A maker of mobile robots sells from its catalogue to factories that build vehicle battery packs. These plants move heavy packs on flat carriers between stands of different heights. Forklifts need drivers and wide aisles. The plants want a driverless, battery-powered lifting vehicle that drives under a carrier, lifts it off its stand, travels with it lowered and sets it down on another.

Aisles leave no room to turn, and many bays are entered sideways. Floors are indoor concrete with joints and dips up to 5 mm, and a film of oil in places. The vehicle makes six full lifts an hour and moves for a third of the time. If it dies, staff must be able to lower the load and push the vehicle clear without main power.

On the lowest stands a carrier's flat underside is 780 mm above the floor, between legs 1,100 mm apart. Two round sockets, 60 mm bore and 45 mm deep, lie diagonally opposite, 462 mm apart across and 1,098 mm along. A code plate faces down at the middle.

| Need | Target or limit |
|---|---|
| Payload | 1,000 kg |
| Lowered height, all included | under 780 mm |
| Platform's rise | at least 900 mm, within 40 s |
| Length, width | at most 2,100 mm, under 1,100 mm |
| Own mass | at most 800 kg |
| Speed, laden and lowered | at least 1 m/s |
| Stopping accuracy | 10 mm and 1° |
| Slope held laden, power off | 3 % |
| Running time | 8 h |
| Battery, to suit site chargers | 51.2 V nominal |
| Safety | ISO 3691-4 |
| Volume | 200 a year |

The maker has a general machine and fabrication shop with assembly and paint. Outside firms supply castings, forgings, mouldings, pressings, extrusions, gears, springs, electronics and fluid power.

## Design

## What 1,800 kg asks of the floor

At the mass limit the laden vehicle weighs 1,800 kg. With a rolling resistance of 1.5 % and a chosen acceleration of 0.5 m/s², it needs 265 + 900 = 1,165 N. Holding on 3 % takes 1,800 × 9.81 × 0.03 = 530 N.

The carrier sets the pins. A 10 mm error plus 1° at 596 mm radius puts a pin up to 20 mm off. A cone ending in a 4 mm tip enters a 60 mm socket from 28 mm off, so docking needs no side-shift on the platform.

## Going sideways, rising a metre

| Choice | Option | Result |
|---|---|---|
| Travel | Two fixed driven wheels | Cannot enter a bay sideways |
| | Four mecanum wheels | Each carries 450 kg; springs that keep all four gripping would sink with the payload |
| | **Two steered wheels, four castors** | Any direction; grip is separate from payload |
| Lift | Telescopic columns | Two sections extend by less than the lowered height, so three are needed |
| | One scissor stage | 900 mm of lift at a 40° arm angle needs 1.8 m arms, lying over the drive units |
| | **Two scissor stages** | 980 mm between end pins; fits between the drives |

The drive units stand on the centre line, 675 mm ahead of and behind the middle. The castors stand at the corners, with the lift between. The battery, power pack and electrics fill the floor and side bays. The body is 1,900 × 1,000 mm over its bumpers.

## Grip that does not depend on the load

Each drive unit slides on four 30 mm posts, 10 mm up or down. Two springs of 15.5 N/mm, pressed 60 mm, give 1.86 kN; the unit's weight adds about 0.45 kN. The wheel presses with 2.3 kN, or 2.0 kN at full droop.

The castors carry the rest: 17.7 − 4.6 = 13.1 kN. If an uneven floor puts it all on two of them, each takes 670 kg against its rated 700 kg, so long as the payload is central. With both drives at full droop it is 13.7 kN, or 698 kg each, which leaves nothing for an off-centre pack. The buyer must say how far off centre packs lie, and stronger castors be chosen to suit before release.

- **Traction:** each wheel needs 583 N × 0.1 m = 58 N m. A 3.2 N m servo through a 25:1 hub reducer gives 72 N m after losses. Grip of 583/2,000 = 0.29 is needed at full droop, which oil may not give. The drives' ramp must therefore be set at 0.1 m/s², which needs 445/4,000 = 0.11 and reaches 1 m/s in 5 m, until a test on oil allows more. The reducer's own bearings carry the wheel.
- **Brakes:** 2 N m × 25 / 0.1 m gives 500 N a wheel, 1 kN in all. With rolling resistance, the laden vehicle stops from 1.2 m/s in about 1 m. That needs a grip of 0.25 at full droop, so stops measured on oil set the scanners' fields.
- **Steering:** at full bump the wheel presses with 2.6 kN. Even with all friction at the tread's edge, 0.8 × 2,600 × 0.032 = 67 N m. The 400 W servo, 40:1 reducer and 18:88 gears are rated at 150 N m. A crossed-roller bearing inside the fixed gear carries the fork. Steering ±120° covers every direction, since the wheel also reverses.

## Starting the lift from 8°

A scissor is weakest when flat. At the start the platform rises 3.7 mm for each millimetre of cylinder. Payload and raised parts, about 1,180 kg, need 11.6 × 3.74 = 43 kN. Two 63 mm cylinders give 56 kN at 9 MPa. One central cylinder would bend its 272 mm cross tube with 43 × 0.272 / 4 = 2.9 kN m. Two, each 50 mm from an arm, give 1.1 kN m.

The arms are 80 × 40 × 4 box section. Pivots are 30 mm ground pins in PTFE-lined bushes. Even a whole cylinder's 22 kN on one 40 mm bush is only 18 MPa. Front ends turn in pivot blocks; rear ends roll in milled channels.

Lowered, the upper frame lies on four adjustable rests with 4 mm left under the pistons, so travel shocks bypass the hydraulics. Two hand-set service pins prop the raised lift.

## How 200 a year are made

Plate and section work needs no tooling, so it carries most of the structure. Only the small housings, four of each per vehicle, repay moulds.

| Pieces | Material | Process and its demand on shape |
|---|---|---|
| Floor plate, webs, bulkheads | S235 | Laser-cut, welded; tabs in slots place them |
| Covers, side panels | DC01, 2 mm | Laser-cut, folded or rolled; holes let them float on the chassis |
| Scissor arms, cross tubes | S355 | Sawn section, welded; bosses bored afterwards |
| Turntables, drive plates | S355 | Laser-cut; faced or bored after welding |
| Pivot blocks | C45 | Milled from plate |
| Roller channels | S355 | Milled from bar, for unbroken tracks |
| Lift pins | 42CrMo4 | Turned; pivot pins hardened and ground |
| Steering gears, pinions | 42CrMo4 | Turned and hobbed |
| Wheel rims | 6061-T6 | Turned from thick tube |
| Pads | NBR | Die-cut sheet |
| Stop cups, light housings | ABS | Moulded, with 1.5° draft |

Motors, reducers, bearings, castors, cylinders, power pack, battery, scanners and controllers are bought.

## Leads that stay still

A slip ring on each steering axis lets the fork turn without flexing a cable. Its outgoing bundle is clamped on the drive plate, and a straight run takes the suspension's travel. Cylinder hoses are clamped to the floor and roll in free loops. A steel duct keeps crossing cables away from them. The platform camera's cable follows the arms in clips.

## Seeing people, freeing a dead vehicle

Four laser scanners stand at the corners, two upright and two inverted near the floor. Pressure-sensitive bumpers run round both ends. The safety controller cuts drive torque and the pump, and lets the spring brakes and the holding valve close.

A key switch releases the brakes from a standby battery, and a knob in the left panel lowers the lift. Neither needs a cover off.

## Building it, and getting back in

1. Weld and coat the chassis; fit castors and bench-built drive units.
2. Fit power pack, trays and harness.
3. Pin the scissors and cylinders together, join them to both lift frames, then bolt in the lift.
4. Fit scanners, covers, bellows and platform.
5. Slide in the battery from the left, then close the side panels.

The battery leaves the same way while the vehicle stands on its wheels. Wheels come off between hub and steering reducer.

## Against the brief

| Target | Verdict |
|---|---|
| 1,000 kg | To be tested, at 1.5 times load; the lift force suffices, 56 against 43 kN |
| Under 780 mm | Met: 701 mm over the pins |
| 900 mm in 40 s | Travel met: 1,000 mm. Time to be tested: 496 mm at 17 mm/s is 29 s |
| Length, width | Met: 1,900 × 1,000 mm |
| 800 kg | To be weighed: design mass 650 kg, though a sum of pieces comes nearer 707 kg |
| 1 m/s | Met: 115 rpm × 0.628 m = 1.2 m/s |
| 10 mm, 1° | To be tested |
| 3 % slope | Met on a dry floor: 1,000 N against 530 N. On oil, to be tested: it needs a grip of 530/4,000 = 0.13 at full droop |
| 8 h | Missed once the battery has aged to 80 %: 3.07 kWh at 420 W last 7.3 h. New, to be tested: controls 170 W, driving 150 W and lifting 100 W use 3.4 of 3.84 kWh |
| 51.2 V | Met |
| ISO 3691-4 | To be tested |
| Sideways entry | Met: both wheels steer ±120°, where 90° is needed |
| 5 mm floor faults | Met for drive contact: 10 mm suspension travel. Grip on an oil film to be tested: starting at 0.1 m/s² needs 0.11 |
| Release without main power | To be tested |
| 200 a year | Suited by process; not costed |

Three trade-offs remain:

- **Empty with the platform up.** At 650 kg the castors keep only 1.8 kN, which, 0.326 m from the centre line with the castors swivelled inward, resists 0.58 kN m at most. The brakes can apply 1 kN × 0.58 m = 0.58 kN m, using an estimated centre of mass. A castor may lift. Speed off the rests is therefore limited to 0.3 m/s. Empty, it need not travel raised, so the safety controller must bar the drives until the lift is on its rests; pressure and height tell it that no carrier is there. The bar and this stop must be tested.
- **Low scanners.** Covers limit each to 229°. Only the upright pair sees the wedges between, so sideways starts and turns on the spot rely on the bumper there. From 0.1 m/s the brakes would need 7 mm, and an assumed 0.1 s of reaction 10 mm more, nearly the bumper's whole 18 mm depth. Both must therefore begin with the bumper at 0.05 m/s, which takes 7 mm in all, and must be tested laden.
- **Endurance.** The margin is about a tenth, and an ageing battery will use it up. To last 8 h when aged to 80 %, it must start with 3.4 / 0.8 = 4.25 kWh, or 83 Ah. As the 3.4 kWh is an estimate, 100 Ah must replace the 75 Ah, which leaves a fifth over. Built as densely, that battery fills 27 l instead of 20.5 l, but the slide has only 10 mm to spare between oil tank and power tray, and the battery 2 mm under the left web's window edge. A new layout of that bay has to be worked out.

The tests of the bar on raised empty travel, of starts and stops on oil, and of the bumper stop from sideways and turning starts hold up the release.

Not yet in the model that follows, and needed before release: the 0.1 m/s² ramp, the bar on raised empty travel, the 0.05 m/s limit, the larger battery with its new bay, and the stronger castors for off-centre packs.

design.py (build123d, millimetres) builds the pieces and their assembly, and ends with product, the parts list, where each made piece names the folder of its shop programs. Its other words: bodies: what moves as one, the first standing still; joins: how the copies of a body hold; joints: a tree, each at 0 in the pose drawn; stops: copies that meet at the end of a range; loops: pins that close a linkage; couples: gears, screws, belts and cables; rolls: how it runs on the floor; springs: their two ends; cables: drawn only; order: each copy with the way it comes from, and how far; show: about six seconds of the product at work; along: threaded on before the wire is fixed; slings: cloth or cord fast to two bodies; carries: the load of its use; yearly: how many are made in a year; spec: the ratings, loads, sizes and flows of such a product; drives: what moves each axis; tools: tool points with their payload. Part 1 of 5:

FILE: design.py
"""Heavy-load lifting mobile robot: two steered wheels, four castors and a hydraulic double scissor lift for 1000 kg."""
import math
from functools import cache

from build123d import *


# x runs across the vehicle and y along it; the screen faces -y.
# The rear face and the left side repeat the front face and the right side, but for the charging block, the main switch, the isolator and the two releases
LENGTH, WIDTH, HEIGHT = 1900, 1000, 665
LIFT_TRAVEL = 1000

# Metric screws
PITCH = {3: 0.5, 4: 0.7, 5: 0.8, 6: 1, 8: 1.25, 10: 1.5, 12: 1.75}
CLEAR = {3: 3.4, 4: 4.5, 5: 5.5, 6: 6.6, 8: 9, 10: 11, 12: 13.5}
SUNK_HEAD = 2.24  # head of ISO 10642, in diameters
CLINCH_HOLE = 5.4  # self-clinching nut M4
FIT, WIDE_FIT = 0.04, 0.12  # play of journals and pilots, and of pilots over 100 across, off the shaft

# Covers
SHEET, SHEET_BEND = 2, 2
SKIRT_X, SKIRT_Y, SKIRT_R, SKIRT_Z = 485, 935, 80, 74
SHOULDER_Z = 273
TIER_X, TIER_Y, TIER_CHAMFER, TIER_Z = 411, 860, 89, 344
RIM_W = 28
SEAM_Y, SEAM_GAP = 459, 2
TAB_L = 174  # comes down between the two bumpers
LOW_NOTCH_X, LOW_NOTCH_Y, LOW_NOTCH_Z = 280, 730, 126
TOP_NOTCH_W, TOP_NOTCH_Z, TOP_NOTCH_BACK, TOP_NOTCH_R = 120, 256, 44, 6
CAP_D, CAP_H = 27, 4.5
# The covers float on their screws, 2.5 each way, and the decks and the flange 1.5, under captive washers
COVER_HOLE, COVER_WASHER, DECK_HOLE, DECK_WASHER, WASHER_T = 10, 20, 7, 12, 1
SHIM_T = 2  # between a post and its cover: 0 to 4, as the welded chassis measures
COVER_SCREW_Y, COVER_SCREW_Z = (447, 479), (108, 235)
END_SCREW_X, END_SCREW_Z = 174, 100
GRILLE_Y, GRILLE_Z, GRILLE_PITCH, GRILLE_HOLE, GRILLE_RINGS = 238, 183, 10, 4.5, 3
DECK_INSET, DECK_CHAMFER, DECK_Z = 7, 92, TIER_Z + SHEET
DECK_SCREW_INSET, DECK_END_SCREW_X, DECK_SCREW_Y, DECK_SIDE_SCREW_Y = 16, 246, (475, 680), (-430, 0, 430)

# Fittings in the skirts
SCREEN_W, SCREEN_H, SCREEN_Z, SCREEN_PROUD, GLASS_W, GLASS_H = 204, 141, 193, 6, 156, 86
SCREEN_CUT_W, SCREEN_CUT_H, SCREEN_DEPTH, SCREEN_SCREW_X = 192, 128, 34, 60  # 7 inch panel cut-out
LIGHT_W, LIGHT_H, LIGHT_X, LIGHT_Z, LENS_W, LENS_H, LENS_T = 210, 39, 280, 249, 198, 26, 2
LIGHT_DEPTH, LED_BOARD_W, LED_BOARD_H, LED_BOARD_Z, LED_SCREWS, LED_PLUG_X, LED_PLUG_WINDOW = 16, 188, 18, -8, [(-88, 0), (14, -5), (88, 0)], 0, (12, 10)
WINDOW_W, WINDOW_H, WINDOW_T, WINDOW_X, WINDOW_Z, WINDOW_LAP = 202, 68, 2, -280, 175, 8
CUP_W, CUP_H, CUP_FRAME, CUP_DEPTH = 116, 81, 6, 30
CUP_WALL, BUTTON_DEPTH, CLAMP_T, GASKET_T, GASKET_FITTED = 2.5, 45, 3, 3, 2
FRONT_CUP_X, FRONT_CUP_Z, SIDE_CUP_Y, SIDE_CUP_Z = 278, 173, 557, 182
SOCKET_W, SOCKET_H, SOCKET_Y, SOCKET_Z = 43, 34, 658, (168, 232)
BARREL_L, BOOT_D, BOOT_L = 14, 16, 16  # a socket's or key switch's thread, and the moulded elbow of its lead
PANEL_HOLE = 22.3  # for 22 mm controls, IEC 60947-5-1
WALL, BEZEL_T, DRAFT = 2, 2.5, 1.5  # mouldings
BOARD_T = 1.6

# Scanners stand on the corners' diagonals: upright at front right, inverted at front left
SCANNER_D, SCANNER_BASE_H, SCANNER_NECK_D, SCANNER_NECK_H = 60, 71, 43, 45
SCANNER_PLUGS, SCANNER_PLUG_Z = ((-14, 48), (14, 38)), 37  # supply with safety outputs, and Ethernet: x, and the y that each reaches
SCANNER_OUT_TOP, SCANNER_OUT_LOW = 21, 34  # from the centre of the corner's radius
SWIVEL_X, SWIVEL_Y, SWIVEL_Z, M12_PLUG_D, M12_PLUG_L = -12, 41, (12, 32), 15, 45  # an inverted scanner's sockets point backward, past its guard and stand
GUARD_T, GUARD_BEND, GUARD_H, GUARD_BACK, GUARD_ROOF_W, GUARD_ROOF_L, GUARD_LIP, GUARD_LEG_W = 4, 7.5, 138, 41, 66, 25, 16, 42
SCANNER_SCREW, STAND_T, STAND_BEND, STAND_W, STAND_TOP, STAND_REACH, STAND_FOOT, STAND_SCREW = 32, 6, 14, 64, 204.5, 78, 44, (-108, 18)
LEVEL_SCREWS, LEVEL_GAP = [(26, 0), (-22, -24), (-22, 24)], 1.5  # three screws push and the scanner's four pull, to level it by 1.5 degrees each way

# Bumpers
BUMPER_DEPTH, BUMPER_H, BUMPER_END_Y, BUMPER_END_R = 18, 26, 129, 25
RAIL_T, RAIL_H, RAIL_END_Y = 4, 25, 132
RAIL_BACKING = 20

# Bellows and platform
BELLOWS_X, BELLOWS_Y, PLEATS = 285, 600, 27
PLEAT_DEPTH = 32
LOWER_FLANGE_X, LOWER_FLANGE_Y, LOWER_FLANGE_T = 300, 625, 3
UPPER_FLANGE_X, UPPER_FLANGE_Y, UPPER_FLANGE_T = 295, 612, 10
PLATFORM_W, PLATFORM_L, PLATFORM_R, PLATFORM_T = 600, 1540, 140, 10
PAD_L, PAD_R, PAD_T, PAD_WINDOW, PAD_WINDOW_Y, PIN_WINDOW = 395, 90, 6, (120, 76), 543, (76, 108)
OPENING_D = 228
PLATFORM_SCREW_X, PLATFORM_SCREW_Y, EYE_HOLE_X, EYE_HOLE_Y = 166, 336, 186, 358
CONE_D, CONE_X, CONE_Y, CONE_COLLAR_H, CONE_H = 58, 231, 549, 18, 42
CONE_SPIGOT_D = 20
PLATFORM_Z = HEIGHT - PAD_T - PLATFORM_T
WELL_DEPTH, CAMERA_PCD = 14, 176
WELL_FLANGE_D, WELL_PCD, WELL_WINDOW, CAMERA_LIGHT_D, CAMERA_LIGHT_T, CAMERA_W, CAMERA_H = 268, 252, 120, 196, 8, 60, 24

# Chassis
FLOOR_Z, FLOOR_T = 47, 6
FLOOR_TOP = FLOOR_Z + FLOOR_T
PLATE = 8  # webs, bulkheads and gussets
WEB_X, WEB_Y, WEB_LOW, WEB_HIGH, WEB_STEP_Y = 245, 800, 270, 318, 552
BULKHEAD_Y, GUSSET_Y = 430, 715
# Tabs in slots of the floor plate place the webs, bulkheads and outriggers for welding
TENON_L, TENON_H, TENON_PLAY, WEB_TENONS, BULKHEAD_TENONS, OUTRIGGER_TENONS = 40, 5, 0.2, (-770, -260, 260, 770), (-150, 150), (300, 430)
DUCT_Y, DUCT_Z, DUCT_H, DUCT_L = -304, 216, 28, 482  # carries the cables across, in front of the hoses
# Windows that cables pass: width, height and corner radius, and where they lie in their plates
BAY_WINDOW, BAY_WINDOW_Y, REAR_WINDOW, REAR_WINDOW_Y, MIDDLE_WINDOW_Y, BAY_WINDOW_Z = (230, 140, 30), -285, (130, 140, 30), 335, -70, 160
GATE_WINDOW, GATE_AT = (150, 44, 15), (380, 214)
LINER_T, LINER_LAP, CLIP_W, CLIP_H, CAMERA_CABLE_D = 1.5, 4, 16, 5, 6
POST_T, SIDE_POST_W, END_POST_W = 6, 56, 30
SEAT_W, SEAT_T, SEAT_L, SEAT_PITCH, LIFT_SEAT_Y = 30, 20, 200, 160, (-430, 330)
SEAT_X = WEB_X + PLATE + SEAT_W / 2
SHELF_T, SHELF_X, SHELF_NECK_X = 10, 438, 395
CASTOR_X, CASTOR_Y, CASTOR_H, CASTOR_D, CASTOR_TRAIL, CASTOR_BOLTS, CASTOR_ROOM = 366, 640, 170, 125, 40, (105, 80), 218

# Drive units: z from the floor, x from the steering axis toward the traction motor
DRIVE_Y, DRIVE_ROOM, STEER_RANGE = 675, 450, 120
WHEEL_D, WHEEL_W, RIM_D, HUB_D, HUB_FLANGE_D, HUB_FLANGE_X, RIM_PCD, RIM_SCREWS = 200, 64, 170, 120, 160, 14, 142, 8
RIM_COUNTERBORE, BAND_T, BAND_PRESS = (11, 6), 3, 0.25  # the tyre is cast on a steel band, which is pressed on the rim and grips with 3.6 kN m
BAND_STRETCH = 0.2  # the band's share of that interference: it is drawn as it sits
HUB_END_X = -34  # leaves the wheel room to come off between the hub and the steering reducer
CHEEK_X, CHEEK_T, CHEEK_R, HUB_PILOT, HUB_PCD, HUB_SCREWS, HUB_RATIO = 38, 15, 76, 108, 126, 6, 25
TRACTION = {"frame": 80, "pilot": 70, "pcd": 90, "screw": 6, "shaft": 19, "key": 6, "length": 115}  # 80 mm servo flange
STEERING = {"frame": 60, "pilot": 50, "pcd": 70, "screw": 5, "shaft": 14, "key": 5, "length": 78}  # 60 mm servo flange
MOTOR_FLANGE_T, BRAKE_L, ENCODER_L = 10, 36, 22
HUB_SET_SCREW, REDUCER_SET_SCREW, SET_SCREW_DEPTH = (5, 8), (4, 5), 10  # hold the reducers' inputs, that far along the motors' shafts
TURNTABLE_Z, TURNTABLE_T, TURNTABLE_PILOT, CABLE_SLOT = 216, 12, 70, (124, 36)
TYRE_GUARD_W, TYRE_GUARD_L, TYRE_GUARD_DROP, TYRE_GUARD_SCREW_Y = 72, 148, 10, 64
SPACER_D, SPACER_T, SPACER_BORE, SPACER_H = 112, 4, 60, 30
SLIP_D, SLIP_GAP, SLIP_H, SLIP_SHAFT, SLIP_BORE, SLIP_EARS, SLIP_EAR_T, SLIP_OUTLET = 86, 2, 70, 36, 30, 160, 3, 52  # the slip ring on the steering axis
BUNDLE_D, COUPLING_H, CLAMP_AT, CLIP_EAR = 22, 16, (102, -62), 13  # the five cables of a drive unit, and their clamp
SLEW_BORE, SLEW_D, SLEW_H, SLEW_INNER_PCD, SLEW_OUTER_PCD, SLEW_SCREWS, SLEW_SINK = 80, 165, 22, 97, 148, 10, 5.4  # crossed roller bearing RU124G, its rings counterbored from opposite faces
MODULE, GEAR_TEETH, PINION_TEETH, BACKLASH = 2.5, 88, 18, 0.12
GEAR_Z, GEAR_H, GEAR_BORE, GEAR_SPIGOT, GEAR_PCD, GEAR_SCREWS = TURNTABLE_Z + 20, 28, 124, 136, 188, 6
PINION_Z, PINION_H, PINION_BORE, PINION_KEY, PINION_KEY_TO = GEAR_Z - 2, 24, 14, 5, 9.3  # keyway to DIN 6885
REDUCER_L, REDUCER_PILOT, REDUCER_PCD, REDUCER_RATIO = 78, 40, 52, 40  # 60 mm planetary reducer
DRIVE_PLATE_W, DRIVE_PLATE_L, DRIVE_PLATE_T = 484, 230, 12
GUIDE_X, GUIDE_Y, GUIDE_D, SPRING_TRAVEL = 210, 80, 30, 10
SLEEVE_D, SLEEVE_L, BALL_BUSH_D, BALL_BUSH_L = 50, 133, 40, 50  # a linear ball bushing KH3050 in each end of a sleeve
SPRING_D, SPRING_WIRE, SPRING_COILS, SPRING_FREE, SPRING_FITTED, BRAKE_TORQUE = 50, 6, 10, 170, 110, 2
SPRING_SEAT_W, SPRING_SEAT_T, SPRING_POST_D, SPRING_HEAD_D, SPRING_HEAD_H = 60, 10, 32, 44, 8
SPRING_SCREW_L, SPRING_THREAD_L, SPRING_RELIEF_D, SPRING_FLATS = 80, 24, 13, 36  # the screw is 18 into its post before the spring begins to press
SPANNER_PITCH, SPANNER_HOLE, SPANNER_DEPTH = 18, 4.2, 7  # a face spanner with 4 mm pins holds a guide post while it is screwed tight
STEER_STOP_AT, STEER_STOP_D, STEER_STOP_L, HOME_SWITCH_X = (121, 88), 20, 46, -168  # the stops lie at 125 degrees
BRIDGE_T, BRIDGE_WINDOW = 12, (360, 186, 30)
AXLE_Z = WHEEL_D / 2
MOTOR_X = CHEEK_X + 3
SLEW_Z = TURNTABLE_Z + TURNTABLE_T + SPACER_T
PINION_X = -MODULE * (GEAR_TEETH + PINION_TEETH) / 2
DRIVE_PLATE_Z = GEAR_Z + GEAR_H
DRIVE_PLATE_TOP = DRIVE_PLATE_Z + DRIVE_PLATE_T
SPACER_TOP = SLEW_Z - SPACER_T + SPACER_H
COUPLING_Z, SLIP_Z, BUNDLE_Z = SPACER_TOP - COUPLING_H, SPACER_TOP + SLIP_GAP, DRIVE_PLATE_TOP + BUNDLE_D / 2 + 2.5
SPRING_Z = WEB_HIGH - SPRING_FITTED
SPRING_POST_L = SPRING_FITTED + SPRING_SEAT_T + SPRING_TRAVEL
SLEEVE_Z = WEB_HIGH - SPRING_TRAVEL - SLEEVE_L
GUIDE_L = SLEEVE_L + 2 * SPRING_TRAVEL

# Scissor lift
ARM_L, ARM_H, ARM_W, ARM_WALL, ARM_END, ARM_MITRE = 980, 80, 40, 4, 36, 30
INNER_X, BOSS_D, BOSS_L, BOSS_GAP = 136, 50, 44, 2
PIN_D, PIN_HEAD_D, PIN_HEAD_H, PIN_TAIL, ROLLER_PIN_TAIL = 30, 42, 4, 12, 23
PIN_END_PLAY, PIN_ROOM = 1.2, 8  # under a pin's head, so that the thrust washers take the side load, and from a roller to its channel's web
BUSH_D, BUSH_L, THRUST_D, THRUST_T = 34, 40, 48, 1.5  # wrapped bush to ISO 3547
KEEPER_T, KEEPER_SLOT, KEEPER_EDGE, KEEPER_W, KEEPER_L, KEEPER_SCREW, KEEPER_THREAD, KEEPER_TAP_L = 6, 6.2, 10, 28, 58, (28, 20), 4, 9
CROSS_W, CROSS_WALL, CROSS_R, CROSS_Y, VENT_D = 60, 6, 10, 400, 4
TIE_D, TIE_BORE, TIE_Y, TIE_THREAD_L, TIE_BOSS_D, TIE_BOSS_BORE = 25, 10, 245, 26, 30, 14
CYLINDER_X, CYLINDER_BORE, CYLINDER_D, ROD_D, EYE_W, EYE_Y, EYE_DROP, LUG_T, LUG_R = 86, 63, 73, 40, 40, 325, 30, 15, 30
CYLINDER_RESERVE = 4  # left under the pistons when the lift lies on its rests
ROLLER_D, CHANNEL_H, CHANNEL_W, CHANNEL_WALL, CHANNEL_L = 73, 90, 50, 8, 296
BLOCK_R, BLOCK_L, BLOCK_FOOT_H, BLOCK_PITCH, DOWEL_D, DOWEL_L, DOWEL_OFF = 32, 124, 21, 100, 8, 30, 14
FRAME_T, BASE_Y, UPPER_X, UPPER_Y, SIDE_BAR_Y = 10, 550, 245, 555, -450
REST_X, REST_Y, REST_D, REST_TOP, WIRE_Y = 80, 527, 25, 615, -505
SWITCH_TAB_T, SWITCH_TAB_L, SWITCH_TAB_Z, SWITCH_GAP = 6, 36, 595, 2
SERVICE_PIN_D, SERVICE_PIN_FLAT, SERVICE_PIN_STROKE, KNOB_D, KNOB_H = 25, 10, 25, 32, 12
PROP_L, PROP_W, PROP_H, PROP_GAP, PROP_SCREW = 60, 50, 62, 10, 6
OUTER_X = INNER_X + BOSS_L + BOSS_GAP
PIN_GRIP = 2 * BOSS_L + BOSS_GAP + PIN_END_PLAY
PIVOT_H = CHANNEL_WALL + ROLLER_D / 2
BASE_TOP = WEB_LOW + FRAME_T
UPPER_Z = PLATFORM_Z - FRAME_T
LOW_PIVOT_Z, TOP_PIVOT_Z = BASE_TOP + PIVOT_H, UPPER_Z - PIVOT_H
STAGE_H = (TOP_PIVOT_Z - LOW_PIVOT_Z) / 2
ANGLE_DOWN, ANGLE_UP = (math.degrees(math.asin(h / ARM_L)) for h in (STAGE_H, STAGE_H + LIFT_TRAVEL / 2))
PIVOT_Y = ARM_L / 2 * math.cos(math.radians(ANGLE_DOWN))
ROLLER_TRAVEL = round(2 * PIVOT_Y - ARM_L * math.cos(math.radians(ANGLE_UP)))
CHANNEL_Y = round(PIVOT_Y - ROLLER_TRAVEL / 2)
CHANNEL_BACK = PIN_ROOM + CHANNEL_WALL  # from a roller's face to the back of its channel
PROP_X = OUTER_X + BOSS_L + ROLLER_PIN_TAIL + 4  # the prop blocks' inner faces
PROP_Y = round(PIVOT_Y - ROLLER_TRAVEL + PIN_D / 2 + PROP_GAP + SERVICE_PIN_FLAT)
SERVICE_PIN_L = PROP_L + SERVICE_PIN_STROKE
END_SWITCH_Y = ROLLER_TRAVEL / 2 + PIN_HEAD_D / 2 - 4  # the edge of the roller's pin trips a switch 10 under the top
CYLINDER_DOWN, CYLINDER_UP = (math.hypot(2 * EYE_Y + ARM_L * math.sin(a) ** 2, 2 * EYE_DROP + ARM_L * math.sin(a) * math.cos(a)) for a in map(math.radians, (ANGLE_DOWN, ANGLE_UP)))
CYLINDER_STROKE = round(CYLINDER_UP - CYLINDER_DOWN)
CYLINDER_PIN_L = 2 * LUG_T + EYE_W + 2

# Battery, power pack and electrics
BATTERY_L, BATTERY_W, BATTERY_H, BATTERY_Y, BATTERY_Z = 620, 200, 165, 135, 76  # it lies across, and slides out over the left bumper
BATTERY_LUG, BATTERY_LUG_T, BATTERY_SCREW_Y, BATTERY_PLUGS = 30, 4, 80, (40, 110, 60)  # on its outer end
SLIDE_T, SLIDE_BEND, SLIDE_H, SLIDE_L, SLIDE_PLAY, SLIDE_LAND = 4, 5, 30, 715, 2, 6  # the land leaves room for the weld at the right web
BATTERY_X, SLIDE_W = WEB_X - SLIDE_LAND - BATTERY_L, BATTERY_W + 2 * (SLIDE_PLAY + SLIDE_T)
PACK_X, PACK_Y, PACK_BOLTS, PACK_FOOT_T, PACK_AXIS_Z, PACK_TERMINAL_Z, PACK_PORTS = -364, -195, (140, 130), 4, 95, 160, ((-28, 80), (-2, 120))
VALVES_TOP, VALVE_COILS, COIL_H, SENSOR_AT, SENSOR_H = 150, ((-25, 15), (25, 20)), 45, (-30, -26), 55  # the coils lower and hold
HAND_VALVE_AT, HAND_KNOB_D, PUMP_TERMINAL_Y = (33, 75), 30, -85  # the hand lowering valve's knob lies flush in the left side panel
HOSE_D, HOSE_CLAMP_Y, HOSE_LOOP_Y = 13, -258, -46
TRAY_X, TRAY_W, TRAY_T, TRAY_LIFT, MAIN_TRAY_L, POWER_TRAY_L, POWER_TRAY_Y = 355, 176, 6, 12, 860, 206, 348
IO_BOARD_W, IO_BOARD_L, IO_BOARD_Y, IO_BOARD_HOLES, IO_BOARD_LIFT = 160, 100, 20, (150, 90), 10
SOUNDER_D, SOUNDER_H, SOUNDER_EARS, SOUNDER_FOOT_X, SOUNDER_T = 72, 26, 92, 468, 4
FLOOR_CAMERA_AT, IMU_AT, CHOPPER_AT = (0, 378), (-140, 378), (150, 292)
TRAY_Z = FLOOR_TOP + TRAY_LIFT + TRAY_T
FOOT_T, FOOT_EAR, PLUG_H = 3, 7, 10  # the feet and sockets of bought boxes
# Bought boxes: length, width, height, and the x, y of each copy from the middle of its tray
MAIN_UNITS = {
    "Traction drive": (140, 44, 110, [(0, -341), (0, 341)]),
    "Steering drive": (140, 32, 80, [(0, -391), (0, 391)]),
    "Navigation computer": (140, 62, 120, [(0, -275)]),
    "Safety controller": (140, 100, 110, [(0, -182)]),
    "Ethernet switch": (140, 56, 95, [(0, -92)]),
    "Converter": (140, 40, 98, [(0, 110)]),
    "Brake release unit": (140, 60, 90, [(0, 180)]),
    "Bus block": (140, 70, 45, [(0, 260)]),
}
POWER_UNITS = {
    "Fuse holder": (110, 44, 46, [(0, -80)]),
    "Pump controller": (140, 44, 110, [(0, -34)]),
    "Contactor": (52, 52, 62, [(-42, 16), (42, 16)]),
    "Isolator": (110, 56, 70, [(0, 72)]),
}
HANDLE_ASIDE, HANDLE_Z, HANDLE_COLLAR = -17, TRAY_Z + 45, 46  # the isolator's handle, in the left side panel
HANDLE_Y = POWER_TRAY_Y + POWER_UNITS["Isolator"][3][0][1] + HANDLE_ASIDE
IMU, FLOOR_CAMERA, CHOPPER, WIRE_ENCODER = (60, 44, 24), (90, 90, 70), (140, 60, 90), (70, 60, 60)


def grid(xs, ys):
    return [(x, y) for x in xs for y in ys]


def four(x, y):
    return grid((-x, x), (-y, y))


def ring(pcd, count, start=0):
    return [(pcd / 2 * math.cos(a), pcd / 2 * math.sin(a)) for a in (math.radians(start + 360 * k / count) for k in range(count))]


def ears(length, x=0, y=0):
    """The two screws of a bought box."""
    return [(x + side * (length / 2 + FOOT_EAR), y) for side in (-1, 1)]


def corner(turn, out):
    """A place on a corner's diagonal, x pointing outward: turn is -45 at front right and -135 at front left."""
    return Pos(math.copysign(SKIRT_X - SKIRT_R, math.cos(math.radians(turn))), SKIRT_R - SKIRT_Y) * Rot(0, 0, turn) * Pos(out, 0)


ENDS = [Location(), Rot(0, 0, 180)]  # front and rear, or right and left
TOP_CORNERS = [end * corner(-45, SCANNER_OUT_TOP) for end in ENDS]
LOW_CORNERS = [end * corner(-135, SCANNER_OUT_LOW) for end in ENDS]

# Hole patterns
END_DECK_SCREWS = grid((DECK_SCREW_INSET - TIER_X, TIER_X - DECK_SCREW_INSET), [-y for y in DECK_SCREW_Y]) + grid((-DECK_END_SCREW_X, DECK_END_SCREW_X), [DECK_SCREW_INSET - TIER_Y])
SIDE_DECK_SCREWS = grid([TIER_X - DECK_SCREW_INSET], DECK_SIDE_SCREW_Y)
END_FLANGE_SCREWS, SIDE_FLANGE_SCREWS = grid((-200, 200), [-612]), grid([292], (-400, 0, 400))
LOWER_FLANGE_SCREWS = [(s * x, s * y) for s in (1, -1) for x, y in END_FLANGE_SCREWS + SIDE_FLANGE_SCREWS]
UPPER_FLANGE_SCREWS = four(273, 470) + four(130, 590)
PLATFORM_SCREWS = [p for p in grid((-PLATFORM_SCREW_X, 0, PLATFORM_SCREW_X), (-PLATFORM_SCREW_Y, 0, PLATFORM_SCREW_Y)) if any(p)]
CONES = [(-CONE_X, -CONE_Y), (CONE_X, CONE_Y)]
LIFT_SEATS = [(side * SEAT_X, y) for y in LIFT_SEAT_Y for side in (1, -1)]
BASE_SCREWS = [(x, y + k * SEAT_PITCH / 2) for x, y in LIFT_SEATS for k in (-1, 1)]
LOW_BLOCK_SCREWS, TOP_BLOCK_SCREWS = (grid((-x - BOSS_L / 2, x + BOSS_L / 2), (-PIVOT_Y - BLOCK_PITCH / 2, -PIVOT_Y + BLOCK_PITCH / 2)) for x in (OUTER_X, INNER_X))
LOW_BLOCK_DOWELS, TOP_BLOCK_DOWELS = ([(x + math.copysign(DOWEL_OFF, hand * (y + PIVOT_Y)), y) for x, y in screws] for hand, screws in ((1, LOW_BLOCK_SCREWS), (-1, TOP_BLOCK_SCREWS)))
RESTS = four(REST_X, REST_Y)
CASTOR_SCREWS = four(CASTOR_BOLTS[0] / 2, CASTOR_BOLTS[1] / 2)
GUIDES, SPRING_POSTS = four(GUIDE_X, GUIDE_Y), grid((-GUIDE_X, GUIDE_X), [0])
STEER_STOPS, TYRE_GUARD_SCREWS = grid([STEER_STOP_AT[0]], (-STEER_STOP_AT[1], STEER_STOP_AT[1])), grid([0], (-TYRE_GUARD_SCREW_Y, TYRE_GUARD_SCREW_Y))
CLAMP_SCREWS = grid([side * (CLAMP_AT[0] + BUNDLE_D / 2 + CLIP_EAR) for side in (1, -1)], [CLAMP_AT[1]])  # the front unit uses one, the rear unit the other
SLIP_SCREWS = grid([0], (-SLIP_EARS / 2, SLIP_EARS / 2))
SLEW_INNER_SCREWS = [p for p in ring(SLEW_INNER_PCD, SLEW_SCREWS) if abs(p[1]) > CABLE_SLOT[1] / 2]
KEEPER_SCREWS = grid([KEEPER_SCREW[0]], (-KEEPER_SCREW[1], KEEPER_SCREW[1]))
STAND_SCREWS = grid([STAND_SCREW[0]], (-STAND_SCREW[1], STAND_SCREW[1]))
BATTERY_SCREWS = grid([-BATTERY_LUG / 2], (-BATTERY_SCREW_Y, BATTERY_SCREW_Y))
HOSE_CLAMP_SCREWS = grid([side * CYLINDER_X + HOSE_D / 2 + CLIP_EAR for side in (1, -1)], [HOSE_CLAMP_Y])
PACK_SCREWS = four(PACK_BOLTS[0] / 2, PACK_BOLTS[1] / 2)
MAIN_TRAY_SCREWS, POWER_TRAY_SCREWS = four(TRAY_W / 2 - 26, MAIN_TRAY_L / 2 - 12), four(TRAY_W / 2 - 9, POWER_TRAY_L / 2 - 12)
MAIN_TRAY_SCREWS += [(x, -50) for x, _ in MAIN_TRAY_SCREWS[::2]]
TRAY_SPACERS = [(TRAY_X + x, y) for x, y in MAIN_TRAY_SCREWS] + [(x - TRAY_X, POWER_TRAY_Y + y) for x, y in POWER_TRAY_SCREWS]
MAIN_UNIT_SCREWS, POWER_UNIT_SCREWS = ([p for length, _, _, places in units.values() for at in places for p in ears(length, *at)] for units in (MAIN_UNITS, POWER_UNITS))
IO_BOARD_SCREWS = four(IO_BOARD_HOLES[0] / 2, IO_BOARD_HOLES[1] / 2)
IO_PLUGS = dict(zip(
    ("front left light", "front right light", "left sounder", "valve", "safety", "computer", "supply", "rear left light", "rear right light", "right sounder", "drives"),
    [(x, y) for y in (-40, 40) for x in range(-55, 56, 22)]))
SOUNDER_FOOT_SCREWS = [(s * SOUNDER_FOOT_X, s * GRILLE_Y + y) for s in (1, -1) for y in (-42, 42)]
FLOOR_UNIT_SCREWS = ears(IMU[0], *IMU_AT) + ears(FLOOR_CAMERA[0], *FLOOR_CAMERA_AT) + ears(CHOPPER[0], *CHOPPER_AT)


# Features that many pieces share

SUB = Mode.SUBTRACT
ON_BASE = (Align.CENTER, Align.CENTER, Align.MIN)


def circles(points, d, mode=SUB):
    with Locations(*points):
        Circle(d / 2, mode=mode)


def windows(points, w, h, r, mode=SUB):
    with Locations(*points):
        RectangleRounded(w, h, r, mode=mode)


def outline(points, r=0):
    """A closed outline, its corners rounded by r."""
    area = sum(a[0] * b[1] - a[1] * b[0] for a, b in zip(points, points[1:] + points[:1]))
    with BuildSketch(mode=Mode.PRIVATE) as shape:
        Polygon(*(points if area > 0 else points[::-1]), align=None)
        if r:
            fillet(shape.vertices(), r)
    return shape.sketch


def mirrored(half):
    """The points of an outline's right half, followed by those of its left half."""
    return half + [(-x, y) for x, y in reversed(half)]


def span(x0, x1, y0, y1):
    return outline([(x0, y0), (x1, y0), (x1, y1), (x0, y1)])


def section(points):
    """Half the section of a round piece, as radius and height."""
    return Plane.XZ * outline(points)


def sleeve(bore, d, length, c=0.5):
    """Half the section of a ring, its four edges chamfered by c."""
    a, b = bore / 2, d / 2
    return section([(a + c, 0), (b - c, 0), (b, c), (b, length - c), (b - c, length), (a + c, length), (a, length - c), (a, c)])


def folded(points, t, r):
    """The section of a sheet t thick along the middle line through points, bent with inside radius r."""
    p = [Vector(*q) for q in points]
    ways = [(b - a).normalized() for a, b in zip(p, p[1:])]
    turns = list(zip(ways[:1] + ways, ways + ways[-1:]))
    lefts = [Vector(-(a + b).Y, (a + b).X) * (t / 2 / (1 + a.dot(b))) for a, b in turns]
    with BuildSketch(mode=Mode.PRIVATE) as shape:
        add(outline([tuple(q + n)[:2] for q, n in zip(p, lefts)] + [tuple(q - n)[:2] for q, n in zip(p[::-1], lefts[::-1])]))
        for q, n, (a, b) in list(zip(p, lefts, turns))[1:-1]:
            inward = n if a.cross(b).Z > 0 else -n
            fillet(shape.vertices().sort_by_distance(q + inward)[0], r)
            fillet(shape.vertices().sort_by_distance(q - inward)[0], r + t)
    return shape.sketch


def teeth(count):
    """The outline of an involute spur gear with a tooth on +x."""
    pitch = MODULE * count / 2
    base, root, tip = pitch * math.cos(math.radians(20)), pitch - 1.25 * MODULE, pitch + MODULE
    involute = lambda r: math.tan(math.acos(base / r)) - math.acos(base / r)
    half = lambda r: (math.pi * MODULE / 2 - BACKLASH) / (2 * pitch) + involute(pitch) - involute(max(r, base))
    polar = lambda r, a: Vector(r * math.cos(a), r * math.sin(a))
    start, step, edges = max(root, base), 2 * math.pi / count, []
    radii = [start + (tip - start) * (k / 5) ** 1.5 for k in range(6)]
    for a in (k * step for k in range(count)):
        edges += [Edge.make_spline([polar(r, a + side * half(r)) for r in radii]) for side in (-1, 1)]
        edges += [Edge.make_line(polar(root, a + side * half(root)), polar(start, a + side * half(root))) for side in (-1, 1) if start > root]
        edges.append(Edge.make_three_point_arc(polar(tip, a - half(tip)), polar(tip, a), polar(tip, a + half(tip))))
        edges.append(Edge.make_three_point_arc(polar(root, a + half(root)), polar(root, a + step / 2), polar(root, a + step - half(root))))
    return Face(Wire(edges))


def bores(points, d, z0, z1, mode=SUB):
    """Upright holes, or with Mode.ADD upright rounds, from z0 to z1."""
    with Locations(*[(x, y, min(z0, z1)) for x, y in points]):
        Cylinder(d / 2, abs(z1 - z0), align=ON_BASE, mode=mode)


def boss(d, z0, z1, at=(0, 0)):
    bores([at], d, z0, z1, Mode.ADD)


def block(w, h, z0, z1, at=(0, 0), mode=Mode.ADD):
    with Locations((*at, min(z0, z1))):
        Box(w, h, abs(z1 - z0), align=ON_BASE, mode=mode)


def tapped(points, d, z0, z1):
    """Blind threads from the face at z0 to z1, their core holes three pitches deeper."""
    bores(points, d, z0, z1)
    bores(points, round(d - PITCH[d] + 0.01, 1), z0, z1 + math.copysign(3 * PITCH[d], z1 - z0))


def sunk(points, d, z):
    """Countersunk holes for ISO 10642 screws, opening to the face at z."""
    with Locations(*[(x, y, z) for x, y in points]):
        CounterSinkHole(CLEAR[d] / 2, SUNK_HEAD * d / 2, counter_sink_angle=90)


# Chassis

RAIL_X, RAIL_Y = WIDTH / 2 - BUMPER_DEPTH, LENGTH / 2 - BUMPER_DEPTH
RAIL_R = SKIRT_R - (SKIRT_X - RAIL_X)
RAIL_TOP = FLOOR_Z + BUMPER_H
POST_X, END_POST_Y = (face - SHEET - SHIM_T - POST_T for face in (SKIRT_X, SKIRT_Y))
NOTCH_WALL_T, NOTCH_WALL = 3, [(-27, -126), (-11.5, -93), (-11.5, 93), (-27, 126)]  # out along the diagonal, and across it; the wings lie along the scanner's outermost rays


def tenons(places):
    add([span(at - TENON_L / 2, at + TENON_L / 2, FLOOR_TOP - TENON_H, FLOOR_TOP) for at in places])


def corner_window():
    """The gap between a low corner's wall and its bumper."""
    inset = RAIL_T + RAIL_BACKING
    with BuildSketch(mode=Mode.PRIVATE) as window:
        RectangleRounded(2 * (RAIL_X - inset), 2 * (RAIL_Y - inset), RAIL_R - inset)
        with Locations(corner(-135, NOTCH_WALL[1][0] + 6.5)):
            Rectangle(200, 400, align=(Align.MIN, Align.CENTER), mode=Mode.INTERSECT)
        fillet([window.vertices().sort_by(axis)[-1] for axis in (Axis.X, Axis.Y)], 3)
    return window.sketch


def make_floor_plate():
    with BuildPart() as floor:
        with BuildSketch():
            RectangleRounded(2 * (RAIL_X - RAIL_T), 2 * (RAIL_Y - RAIL_T), RAIL_R - RAIL_T)
            add([end * corner_window() for end in ENDS], mode=SUB)
            windows([(-RAIL_X, 0), (RAIL_X, 0)], 50, 2 * RAIL_END_Y + 6, 8)  # the bumpers' ends turn in here
            circles([(0, -DRIVE_Y), (0, DRIVE_Y)], DRIVE_ROOM)
            circles(four(CASTOR_X, CASTOR_Y), CASTOR_ROOM)
            windows(four(RAIL_X, CASTOR_Y), 50, 70, 1)
            circles([FLOOR_CAMERA_AT], 70)
            with Locations(*grid((-WEB_X - PLATE / 2, WEB_X + PLATE / 2), WEB_TENONS)):
                Rectangle(PLATE + TENON_PLAY, TENON_L + TENON_PLAY, mode=SUB)
            with Locations(*grid(BULKHEAD_TENONS, (-BULKHEAD_Y - PLATE / 2, BULKHEAD_Y + PLATE / 2)), *[p for x in OUTRIGGER_TENONS for p in four(x, SEAM_Y)]):
                Rectangle(TENON_L + TENON_PLAY, PLATE + TENON_PLAY, mode=SUB)
            circles(HOSE_CLAMP_SCREWS + [(PACK_X + x, PACK_Y + y) for x, y in PACK_SCREWS], 6)
            circles([tuple((at * Pos(*p)).position)[:2] for at in TOP_CORNERS + LOW_CORNERS for p in STAND_SCREWS], 6)
            circles(TRAY_SPACERS + SOUNDER_FOOT_SCREWS, 5)
            circles(FLOOR_UNIT_SCREWS, 4)
        extrude(amount=FLOOR_T)
    return floor.part


def make_web():
    with BuildPart() as web:
        with BuildSketch():
            add(outline(mirrored([(WEB_Y, FLOOR_TOP), (WEB_Y, WEB_HIGH), (WEB_STEP_Y, WEB_HIGH), (WEB_STEP_Y, WEB_LOW)])))
            tenons(WEB_TENONS)
            windows([(BAY_WINDOW_Y, BAY_WINDOW_Z)], *BAY_WINDOW)
            windows(grid((MIDDLE_WINDOW_Y, REAR_WINDOW_Y), [BAY_WINDOW_Z]), *REAR_WINDOW)
            windows(grid((-630, 630), [112]), 250, 66, 25)
            windows(grid((-610, 610), [222]), 150, 44, 20)
        extrude(amount=PLATE)
    return web.part


def make_left_web():
    """The battery passes through it, and the top of its window keeps the battery down."""
    sill, lintel = BATTERY_Z - SLIDE_T, BATTERY_Z + BATTERY_H + SLIDE_PLAY
    with BuildPart() as web:
        add(make_web())
        with BuildSketch():
            windows([(BATTERY_Y, (sill + lintel) / 2)], SLIDE_W + 1, lintel - sill, 6, Mode.ADD)
        extrude(amount=PLATE, mode=SUB)
    return web.part


def make_cable_duct():
    """An open channel along the front bulkhead; its rear lip parts the cables from the hoses."""
    m = SHEET / 2
    front, rear, floor, top = m - BULKHEAD_Y, DUCT_Y - m, DUCT_Z + m, DUCT_Z + DUCT_H
    with BuildPart() as duct:
        extrude(Plane.YZ * folded([(front, top), (front, floor), (rear, floor), (rear, top)], SHEET, SHEET_BEND), DUCT_L / 2, both=True)
    return duct.part


def make_bulkhead():
    with BuildPart() as bulkhead:
        with BuildSketch():
            add(span(-WEB_X, WEB_X, FLOOR_TOP, WEB_LOW))
            tenons(BULKHEAD_TENONS)
            windows(grid((-115, 115), [155]), 180, 130, 30)
        extrude(amount=PLATE)
    return bulkhead.part


def make_outrigger():
    """Ties web, castor shelf and cover post together; its ear carries the deck and takes a lifting hook."""
    root = WEB_X + PLATE
    with BuildPart() as outrigger:
        with BuildSketch():
            add(outline([(root, FLOOR_TOP), (POST_X, FLOOR_TOP), (POST_X, 260), (395, 260), (375, TIER_Z), (300, TIER_Z), (295, 242), (root, 242)]))
            tenons(OUTRIGGER_TENONS)
            windows([(365, 112)], 170, 70, 20)
            windows([GATE_AT], *GATE_WINDOW)
            circles([(338, 305)], 32)
        extrude(amount=PLATE)
    return outrigger.part


def make_castor_shelf():
    root, near, far, neck = WEB_X + PLATE, SEAM_Y + PLATE / 2, GUSSET_Y + 2 * PLATE, CASTOR_Y - 62
    with BuildPart() as shelf:
        with BuildSketch():
            add(outline([(root, near), (SHELF_NECK_X, near), (SHELF_NECK_X, neck - 20), (SHELF_NECK_X + 20, neck), (SHELF_X, neck), (SHELF_X, far), (root, far)]))
            circles([(CASTOR_X + x, CASTOR_Y + y) for x, y in CASTOR_SCREWS], 10)
        extrude(amount=SHELF_T / 2, both=True)
    return shelf.part


def make_gusset():
    with BuildPart() as gusset:
        with BuildSketch():
            reach = SHELF_X - WEB_X - PLATE - 8
            add(outline([(10, 0), (reach, 0), (reach, 15), (15, 105), (0, 105), (0, 10)]))
            circles([(62, 36)], 36)
        extrude(amount=PLATE)
    return gusset.part


def make_seat_bar():
    with BuildPart() as seat:
        with BuildSketch():
            Rectangle(SEAT_W, SEAT_L)
            circles(grid([0], (-SEAT_PITCH / 2, SEAT_PITCH / 2)), 12)
        extrude(amount=SEAT_T)
    return seat.part


def make_side_post():
    with BuildPart() as post:
        with BuildSketch():
            add(span(-SIDE_POST_W / 2, SIDE_POST_W / 2, RAIL_TOP, 260))
            circles(grid([y - sum(COVER_SCREW_Y) / 2 for y in COVER_SCREW_Y], COVER_SCREW_Z), 5)
        extrude(amount=POST_T)
    return post.part


def make_end_post():
    with BuildPart() as post:
        with BuildSketch():
            add(span(-END_POST_W / 2, END_POST_W / 2, RAIL_TOP, END_SCREW_Z + 15))
            circles([(0, END_SCREW_Z)], 5)
        extrude(amount=POST_T)
    return post.part


def make_notch_wall():
    with BuildPart() as wall:
        extrude(folded(NOTCH_WALL, NOTCH_WALL_T, NOTCH_WALL_T), LOW_NOTCH_Z - FLOOR_TOP)
    return wall.part


def make_bumper_rail():
    x, y = RAIL_X - RAIL_T / 2, RAIL_Y - RAIL_T / 2
    with BuildPart() as rail:
        extrude(folded([(-x, -RAIL_END_Y), (-x, -y), (x, -y), (x, -RAIL_END_Y)], RAIL_T, RAIL_R - RAIL_T), RAIL_H)
    return rail.part


def make_bumper():
    """A pressure-sensitive edge with two beads, its ends turned in."""
    bead = BUMPER_H / 4
    with BuildPart() as bumper:
        with BuildLine() as way:
            FilletPolyline((RAIL_X, -BUMPER_END_Y), (RAIL_X, -RAIL_Y), (-RAIL_X, -RAIL_Y), (-RAIL_X, -BUMPER_END_Y), radius=RAIL_R)
            for side in (1, -1):
                JernArc((side * RAIL_X, -BUMPER_END_Y), (0, 1), BUMPER_END_R, side * 60)
        with BuildSketch(Plane.XZ.offset(BUMPER_END_Y + 1)):
            add(span(RAIL_X, RAIL_X + BUMPER_DEPTH - bead, 0, BUMPER_H))
            circles(grid([RAIL_X + BUMPER_DEPTH - bead], (bead - 0.2, BUMPER_H - bead + 0.2)), 2 * bead - 0.4, Mode.ADD)
        sweep(path=way.wire())
    return bumper.part


# Covers, drawn where they stand at the front and on the right

END_Y = SEAM_Y + SEAM_GAP / 2
FRONT = Plane.XZ.offset(SKIRT_Y)
RIGHT = Plane.YZ.offset(SKIRT_X)
LEFT = Plane((-SKIRT_X, 0, 0), x_dir=(0, -1, 0), z_dir=(-1, 0, 0))


def tier_line(inset):
    """The plan of the upper tier's front end, that far inside its face."""
    x, y, c = TIER_X - inset, TIER_Y - inset, TIER_CHAMFER - inset * (2 - math.sqrt(2))
    return [(-x, -END_Y), (-x, c - y), (c - x, -y), (x - c, -y), (x, c - y), (x, -END_Y)]


def make_skirt():
    x, y = SKIRT_X - SHEET / 2, SKIRT_Y - SHEET / 2
    cup = (CUP_W - 2 * (CUP_FRAME - CUP_WALL) + 1, CUP_H - 2 * (CUP_FRAME - CUP_WALL) + 1, 7.5)
    with BuildPart() as skirt:
        extrude(Plane.XY.offset(SKIRT_Z) * folded([(-x, -END_Y), (-x, -y), (x, -y), (x, -END_Y)], SHEET, SKIRT_R - SHEET), SHOULDER_Z - SKIRT_Z)
        extrude(span(-WIDTH, -LOW_NOTCH_X, -LENGTH, -LOW_NOTCH_Y), LOW_NOTCH_Z, mode=SUB)
        with BuildPart(mode=SUB) as notch:
            extrude(Plane.XY.offset(TOP_NOTCH_Z) * span(SKIRT_X - SKIRT_R - TOP_NOTCH_R, WIDTH, -LENGTH, SKIRT_R + TOP_NOTCH_R - SKIRT_Y), HEIGHT)
            fillet(level_edges(notch, TOP_NOTCH_Z), TOP_NOTCH_R)
        with BuildSketch(FRONT):
            windows([(0, SCREEN_Z)], SCREEN_CUT_W, SCREEN_CUT_H, 1, Mode.ADD)
            windows(grid((-LIGHT_X, LIGHT_X), [LIGHT_Z]), LENS_W + 1.5, LENS_H + 1.5, 2, Mode.ADD)
            windows([(WINDOW_X, WINDOW_Z)], WINDOW_W - 2 * WINDOW_LAP, WINDOW_H - 2 * WINDOW_LAP, 4, Mode.ADD)
            windows([(FRONT_CUP_X, FRONT_CUP_Z)], *cup, Mode.ADD)
            circles(grid((-END_SCREW_X, END_SCREW_X), [END_SCREW_Z]), COVER_HOLE, Mode.ADD)
        with BuildSketch(LEFT):
            windows([(SIDE_CUP_Y, SIDE_CUP_Z)], *cup, Mode.ADD)
            circles(grid([SOCKET_Y], SOCKET_Z), PANEL_HOLE, Mode.ADD)
            circles(grid([COVER_SCREW_Y[1]], COVER_SCREW_Z), COVER_HOLE, Mode.ADD)
        with BuildSketch(RIGHT):
            circles(grid([-COVER_SCREW_Y[1]], COVER_SCREW_Z), COVER_HOLE, Mode.ADD)
        extrude(amount=-SHEET, mode=SUB)
    return skirt.part


def make_shoulder():
    with BuildPart() as shoulder:
        with BuildSketch():
            RectangleRounded(2 * (SKIRT_X - SHEET), 2 * (SKIRT_Y - SHEET), SKIRT_R - SHEET)
            add(span(-WIDTH, WIDTH, -END_Y, LENGTH), mode=SUB)
            add(outline(tier_line(8)), mode=SUB)
            windows([corner(-45, 100 - TOP_NOTCH_BACK)], 200, TOP_NOTCH_W, 12)
        extrude(amount=SHEET)
    return shoulder.part


def make_tier_wall():
    with BuildPart() as wall:
        extrude(folded(tier_line(SHEET / 2), SHEET, SHEET_BEND), TIER_Z - SHEET - SHOULDER_Z)
    return wall.part


def make_tier_rim():
    with BuildPart() as rim:
        with BuildSketch():
            add(outline(tier_line(0) + tier_line(RIM_W)[::-1]))
            circles(END_DECK_SCREWS, CLINCH_HOLE)
        extrude(amount=SHEET)
    return rim.part


def make_side_panel():
    half, m = SEAM_Y - SEAM_GAP / 2, SHEET / 2
    steps = [(SKIRT_X - m, FLOOR_Z), (SKIRT_X - m, SHOULDER_Z - m), (TIER_X - m, SHOULDER_Z - m), (TIER_X - m, TIER_Z - m), (TIER_X - RIM_W, TIER_Z - m)]
    grille = [(0, 0)] + [p for k in range(1, GRILLE_RINGS + 1) for p in ring(2 * k * GRILLE_PITCH, 6 * k, 90)]
    with BuildPart() as panel:
        extrude(Plane.XZ * folded(steps, SHEET, SHEET_BEND), half, both=True)
        with BuildSketch(RIGHT):
            add([span(side * TAB_L / 2, side * half, FLOOR_Z, SKIRT_Z) for side in (-1, 1)])
            circles(grid((-COVER_SCREW_Y[0], COVER_SCREW_Y[0]), COVER_SCREW_Z), COVER_HOLE, Mode.ADD)
            circles([(GRILLE_Y + y, GRILLE_Z + z) for y, z in grille], GRILLE_HOLE, Mode.ADD)
        extrude(amount=-SHEET, mode=SUB)
        bores(SIDE_DECK_SCREWS, CLINCH_HOLE, TIER_Z - SHEET, TIER_Z)
    return panel.part

def make_left_side_panel():
    with BuildPart() as panel:
        add(make_side_panel())
        with BuildSketch(RIGHT):
            circles([(-HANDLE_Y, HANDLE_Z)], HANDLE_COLLAR + 6, Mode.ADD)
            circles([(-PACK_Y - HAND_VALVE_AT[0], FLOOR_TOP + HAND_VALVE_AT[1])], HAND_KNOB_D + 6, Mode.ADD)
        extrude(amount=-SHEET, mode=SUB)
    return panel.part


SHAFT_X, SHAFT_Y = BELLOWS_X - PLEAT_DEPTH, BELLOWS_Y - PLEAT_DEPTH  # the opening that the lift rises through


def make_end_deck():
    x, y, c, seam = TIER_X - DECK_INSET, TIER_Y - DECK_INSET, DECK_CHAMFER, SEAM_Y + 0.25
    with BuildPart() as deck:
        with BuildSketch():
            add(outline(mirrored([(x - c, -y), (x, c - y), (x, -seam), (SHAFT_X, -seam), (SHAFT_X, -SHAFT_Y)]), 2))
            circles(END_DECK_SCREWS, DECK_HOLE)
            circles(END_FLANGE_SCREWS, CLINCH_HOLE)
        extrude(amount=SHEET)
    return deck.part


def make_side_deck():
    with BuildPart() as deck:
        with BuildSketch():
            windows([((SHAFT_X + TIER_X - DECK_INSET) / 2, 0)], TIER_X - DECK_INSET - SHAFT_X, 2 * SEAM_Y - 0.5, 2, Mode.ADD)
            circles(SIDE_DECK_SCREWS, DECK_HOLE)
            circles(SIDE_FLANGE_SCREWS, CLINCH_HOLE)
        extrude(amount=SHEET)
    return deck.part


# Fittings: z = 0 is the skirt's face, and z points out of it

def level_edges(builder, z):
    return [edge for edge in builder.edges() if abs((edge @ 0).Z - z) + abs((edge @ 1).Z - z) < 0.001]


def make_stop_cup():
    w, h = CUP_W - 2 * CUP_FRAME, CUP_H - 2 * CUP_FRAME
    with BuildPart() as cup:
        with BuildSketch():
            RectangleRounded(CUP_W, CUP_H, 9)
        extrude(amount=BEZEL_T, taper=DRAFT)
        with BuildSketch():
            RectangleRounded(w + 2 * CUP_WALL, h + 2 * CUP_WALL, 5 + CUP_WALL)
        extrude(amount=-CUP_DEPTH - CUP_WALL, taper=DRAFT)
        with BuildSketch(Plane.XY.offset(BEZEL_T)):
            RectangleRounded(w, h, 5)
        extrude(amount=-CUP_DEPTH - BEZEL_T, taper=DRAFT, mode=SUB)
        fillet(level_edges(cup, -CUP_DEPTH), CUP_WALL)
        fillet(level_edges(cup, -CUP_DEPTH - CUP_WALL), 2 * CUP_WALL)
        bores([(0, 0)], PANEL_HOLE, -CUP_DEPTH, -CUP_DEPTH - CUP_WALL)
    return cup.part


def make_light_housing():
    posts, floor = LED_SCREWS, WALL - LIGHT_DEPTH
    with BuildPart() as housing:
        with BuildSketch():
            RectangleRounded(LIGHT_W, LIGHT_H, 2)
        extrude(amount=BEZEL_T, taper=DRAFT)
        with BuildSketch():
            RectangleRounded(LENS_W + 0.5, LENS_H + 0.5, 3.5)
        extrude(amount=-LIGHT_DEPTH, taper=DRAFT)
        with BuildSketch(Plane.XY.offset(BEZEL_T)):
            RectangleRounded(LENS_W - 3.5, LENS_H - 3.5, 1.5)
        extrude(amount=floor - BEZEL_T, taper=DRAFT, mode=SUB)
        fillet(level_edges(housing, floor), 0.8)
        fillet(level_edges(housing, -LIGHT_DEPTH), 0.8 + WALL)
        with BuildSketch(Plane.XY.offset(BEZEL_T - 1)):
            RectangleRounded(LENS_W + 0.4, LENS_H + 0.4, 1)
        extrude(amount=1, mode=SUB)
        with BuildSketch(Plane.XY.offset(floor)):
            circles(posts, 5.4, Mode.ADD)
        extrude(amount=LED_BOARD_Z - floor, taper=DRAFT)
        bores(posts, 1.75, LED_BOARD_Z, floor)
        block(*LED_PLUG_WINDOW, floor, -LIGHT_DEPTH, (LED_PLUG_X, 0), SUB)
    return housing.part


def make_light_lens():
    with BuildPart() as lens:
        with BuildSketch():
            RectangleRounded(LENS_W, LENS_H, 1)
        extrude(amount=LENS_T)
    return lens.part


def make_light_board():
    with BuildPart() as board:
        with BuildSketch():
            Rectangle(LED_BOARD_W, LED_BOARD_H)
            circles(LED_SCREWS, 2.7)
        extrude(amount=BOARD_T)
    return board.part


def make_antenna_window():
    with BuildPart() as window:
        with BuildSketch():
            RectangleRounded(WINDOW_W, WINDOW_H, 10)
        extrude(amount=WINDOW_T)
    return window.part


def make_panel_clamp():
    """Stands on the skirt, and draws the screen or the charging block onto its gasket."""
    x, back = SCREEN_W / 2 + 4, -SCREEN_DEPTH - CLAMP_T / 2
    with BuildPart() as clamp:
        extrude(Plane.XZ * folded([(-x, -SHEET), (-x, back), (x, back), (x, -SHEET)], CLAMP_T, CLAMP_T), 15, both=True)
        bores(grid((-SCREEN_SCREW_X, SCREEN_SCREW_X), [0]), CLEAR[4], -SCREEN_DEPTH, -SCREEN_DEPTH - CLAMP_T)
    return clamp.part


def make_panel_gasket():
    with BuildPart() as gasket:
        with BuildSketch():
            RectangleRounded(SCREEN_W - 1, SCREEN_H - 1, 3.5)
            Rectangle(SCREEN_CUT_W, SCREEN_CUT_H, mode=SUB)
        extrude(amount=GASKET_T)
    return gasket.part


@cache
def panel_unit():
    with BuildPart() as unit:
        with BuildSketch(Plane.XY.offset(GASKET_FITTED)):
            RectangleRounded(SCREEN_W, SCREEN_H, 4)
        extrude(amount=SCREEN_PROUD - GASKET_FITTED)
        chamfer(unit.faces().sort_by(Axis.Z)[-1].edges(), 1)
        block(SCREEN_CUT_W - 2, SCREEN_CUT_H - 2, GASKET_FITTED, -SCREEN_DEPTH)
        bores(grid((-SCREEN_SCREW_X, SCREEN_SCREW_X), [0]), 4, -SCREEN_DEPTH, 10 - SCREEN_DEPTH)
    return unit.part


def make_screen():
    with BuildPart() as screen:
        add(panel_unit())
        block(GLASS_W, GLASS_H, SCREEN_PROUD - 2, SCREEN_PROUD, (0, 6), SUB)
    return screen.part


def make_screen_glass():
    with BuildPart() as glass:
        block(GLASS_W, GLASS_H, SCREEN_PROUD - 2, SCREEN_PROUD - 0.5, (0, 6))
    return glass.part


def make_charging_block():
    with BuildPart() as charger:
        add(panel_unit())
        for y in (-30, 30):
            block(GLASS_W, 28, SCREEN_PROUD - 4, SCREEN_PROUD, (0, y), SUB)
    return charger.part


def make_charging_contact():
    with BuildPart() as contact:
        block(GLASS_W, 28, SCREEN_PROUD - 4, SCREEN_PROUD)
    return contact.part


def make_stop_button():
    with BuildPart() as button:
        revolve(section([(0, -BUTTON_DEPTH), (11, -BUTTON_DEPTH), (11, 0), (15, 0), (15, 19), (19, 20), (20, 21), (20, 34), (18, 37), (10, 38), (0, 38)]), Axis.Z)
    return button.part


def elbow_barrel():
    """A short thread, and a moulded elbow that the nut passes over; the lead leaves it toward +y."""
    boss(22, 0, -BARREL_L)
    boss(BOOT_D, -BARREL_L, -BARREL_L - BOOT_L)
    with Locations(Pos(0, 0, -BARREL_L - BOOT_L / 2) * Rot(-90, 0, 0)):
        Cylinder(4, BOOT_D / 2 + 1, align=ON_BASE)


def make_service_socket():
    with BuildPart() as socket:
        block(SOCKET_W, SOCKET_H, 0, 2)
        block(SOCKET_W - 12, SOCKET_H - 12, 2, 2.5)
        elbow_barrel()
    return socket.part


def make_release_switch():
    with BuildPart() as switch:
        boss(30, 0, 4)
        block(2, 9, 4, 1, mode=SUB)  # the keyway
        elbow_barrel()
    return switch.part


def make_main_switch():
    with BuildPart() as switch:
        boss(22, 0, -26)
        boss(30, 0, 3)
        block(8, 28, 3, 14)
        chamfer(switch.faces().sort_by(Axis.Z)[-1].edges(), 1.5)
    return switch.part


def make_panel_nut():
    with BuildPart() as nut:
        with BuildSketch():
            RegularPolygon(13.5, 6, major_radius=False)
            Circle(11, mode=SUB)
        extrude(amount=-6)
    return nut.part


def make_antenna():
    with BuildPart() as antenna:
        block(110, 30, 0, -8)
    return antenna.part


def make_screw_cap():
    """Grips the screw's head, and covers its washer."""
    roof, skirt = WASHER_T + 2.9, COVER_WASHER / 2 + 0.2
    with BuildPart() as cap:
        revolve(section([(0, roof), (4.73, roof), (4.73, WASHER_T), (skirt, WASHER_T), (skirt, 0), (CAP_D / 2, 0), (CAP_D / 2, 1.5), (CAP_D / 2 - 3, CAP_H), (0, CAP_H)]), Axis.Z)
    return cap.part


# Scanners: x points out along the corner's diagonal

def scanner_body():
    with BuildPart() as body:
        revolve(section([(0, 0), (SCANNER_D / 2, 0), (SCANNER_D / 2, SCANNER_BASE_H - 8), (SCANNER_D / 2 - 3, SCANNER_BASE_H - 2), (SCANNER_NECK_D / 2, SCANNER_BASE_H), (0, SCANNER_BASE_H)]), Axis.Z)
        block(SCANNER_D, SCANNER_D, 0, 44)
        bores(four(SCANNER_SCREW / 2, SCANNER_SCREW / 2), 4, 0, 9)
    return body.part


def make_scanner():
    with BuildPart() as scanner:
        add(scanner_body())
        for x, y in SCANNER_PLUGS:
            with BuildSketch(Plane.XZ):
                circles([(x, SCANNER_PLUG_Z)], 12, Mode.ADD)
            extrude(amount=-y)
    return scanner.part


def make_low_scanner():
    """The same scanner, its connector unit swivelled to the back."""
    with BuildPart() as scanner:
        add(scanner_body())
        block(-2 * SWIVEL_X, 2 * SWIVEL_Y - SCANNER_D, 2, 42, (0, SWIVEL_Y))
        with BuildSketch(Plane.YZ.offset(SWIVEL_X)):
            circles(grid([SWIVEL_Y], SWIVEL_Z), 12, Mode.ADD)
        extrude(amount=-10)
    return scanner.part


def make_scanner_plug():
    with BuildPart() as plug:
        revolve(section([(6, 0), (M12_PLUG_D / 2, 0), (M12_PLUG_D / 2, M12_PLUG_L - 12), (4.5, M12_PLUG_L), (0, M12_PLUG_L), (0, 10.5), (6, 10.5)]), Axis.Z)
    return plug.part


def make_scanner_optics():
    with BuildPart() as optics:
        boss(SCANNER_NECK_D, SCANNER_BASE_H, SCANNER_BASE_H + SCANNER_NECK_H)
        chamfer(optics.faces().sort_by(Axis.Z)[-1].edges(), 2)
    return optics.part


def make_scanner_guard():
    """Foot, leg and roof in one; the leg stands in the scanner's blind sector."""
    m, foot, sheet = GUARD_T / 2, STAND_W / 2, (GUARD_T, GUARD_BEND)
    roof, side, back = GUARD_H - m, GUARD_ROOF_W / 2, 14 - GUARD_BACK
    out, down = GUARD_LIP * math.cos(math.radians(60)), GUARD_LIP * math.sin(math.radians(60))
    with BuildPart() as guard:
        extrude(Plane.XZ * folded([(0, m), (m - GUARD_BACK, m), (m - GUARD_BACK, roof), (0, roof)], *sheet), GUARD_LEG_W / 2, both=True)
        extrude(span(back, foot, -foot, foot), GUARD_T)
        extrude(Plane.YZ.offset(back) * folded([(-side - out, roof - down), (-side, roof), (side, roof), (side + out, roof - down)], *sheet), GUARD_ROOF_L - 8 - back)
        extrude(Plane.XZ * folded([(0, roof), (GUARD_ROOF_L, roof), (GUARD_ROOF_L + out, roof - down)], *sheet), side - 13, both=True)
        bores(four(SCANNER_SCREW / 2, SCANNER_SCREW / 2), CLEAR[4], 0, GUARD_T)
    return guard.part
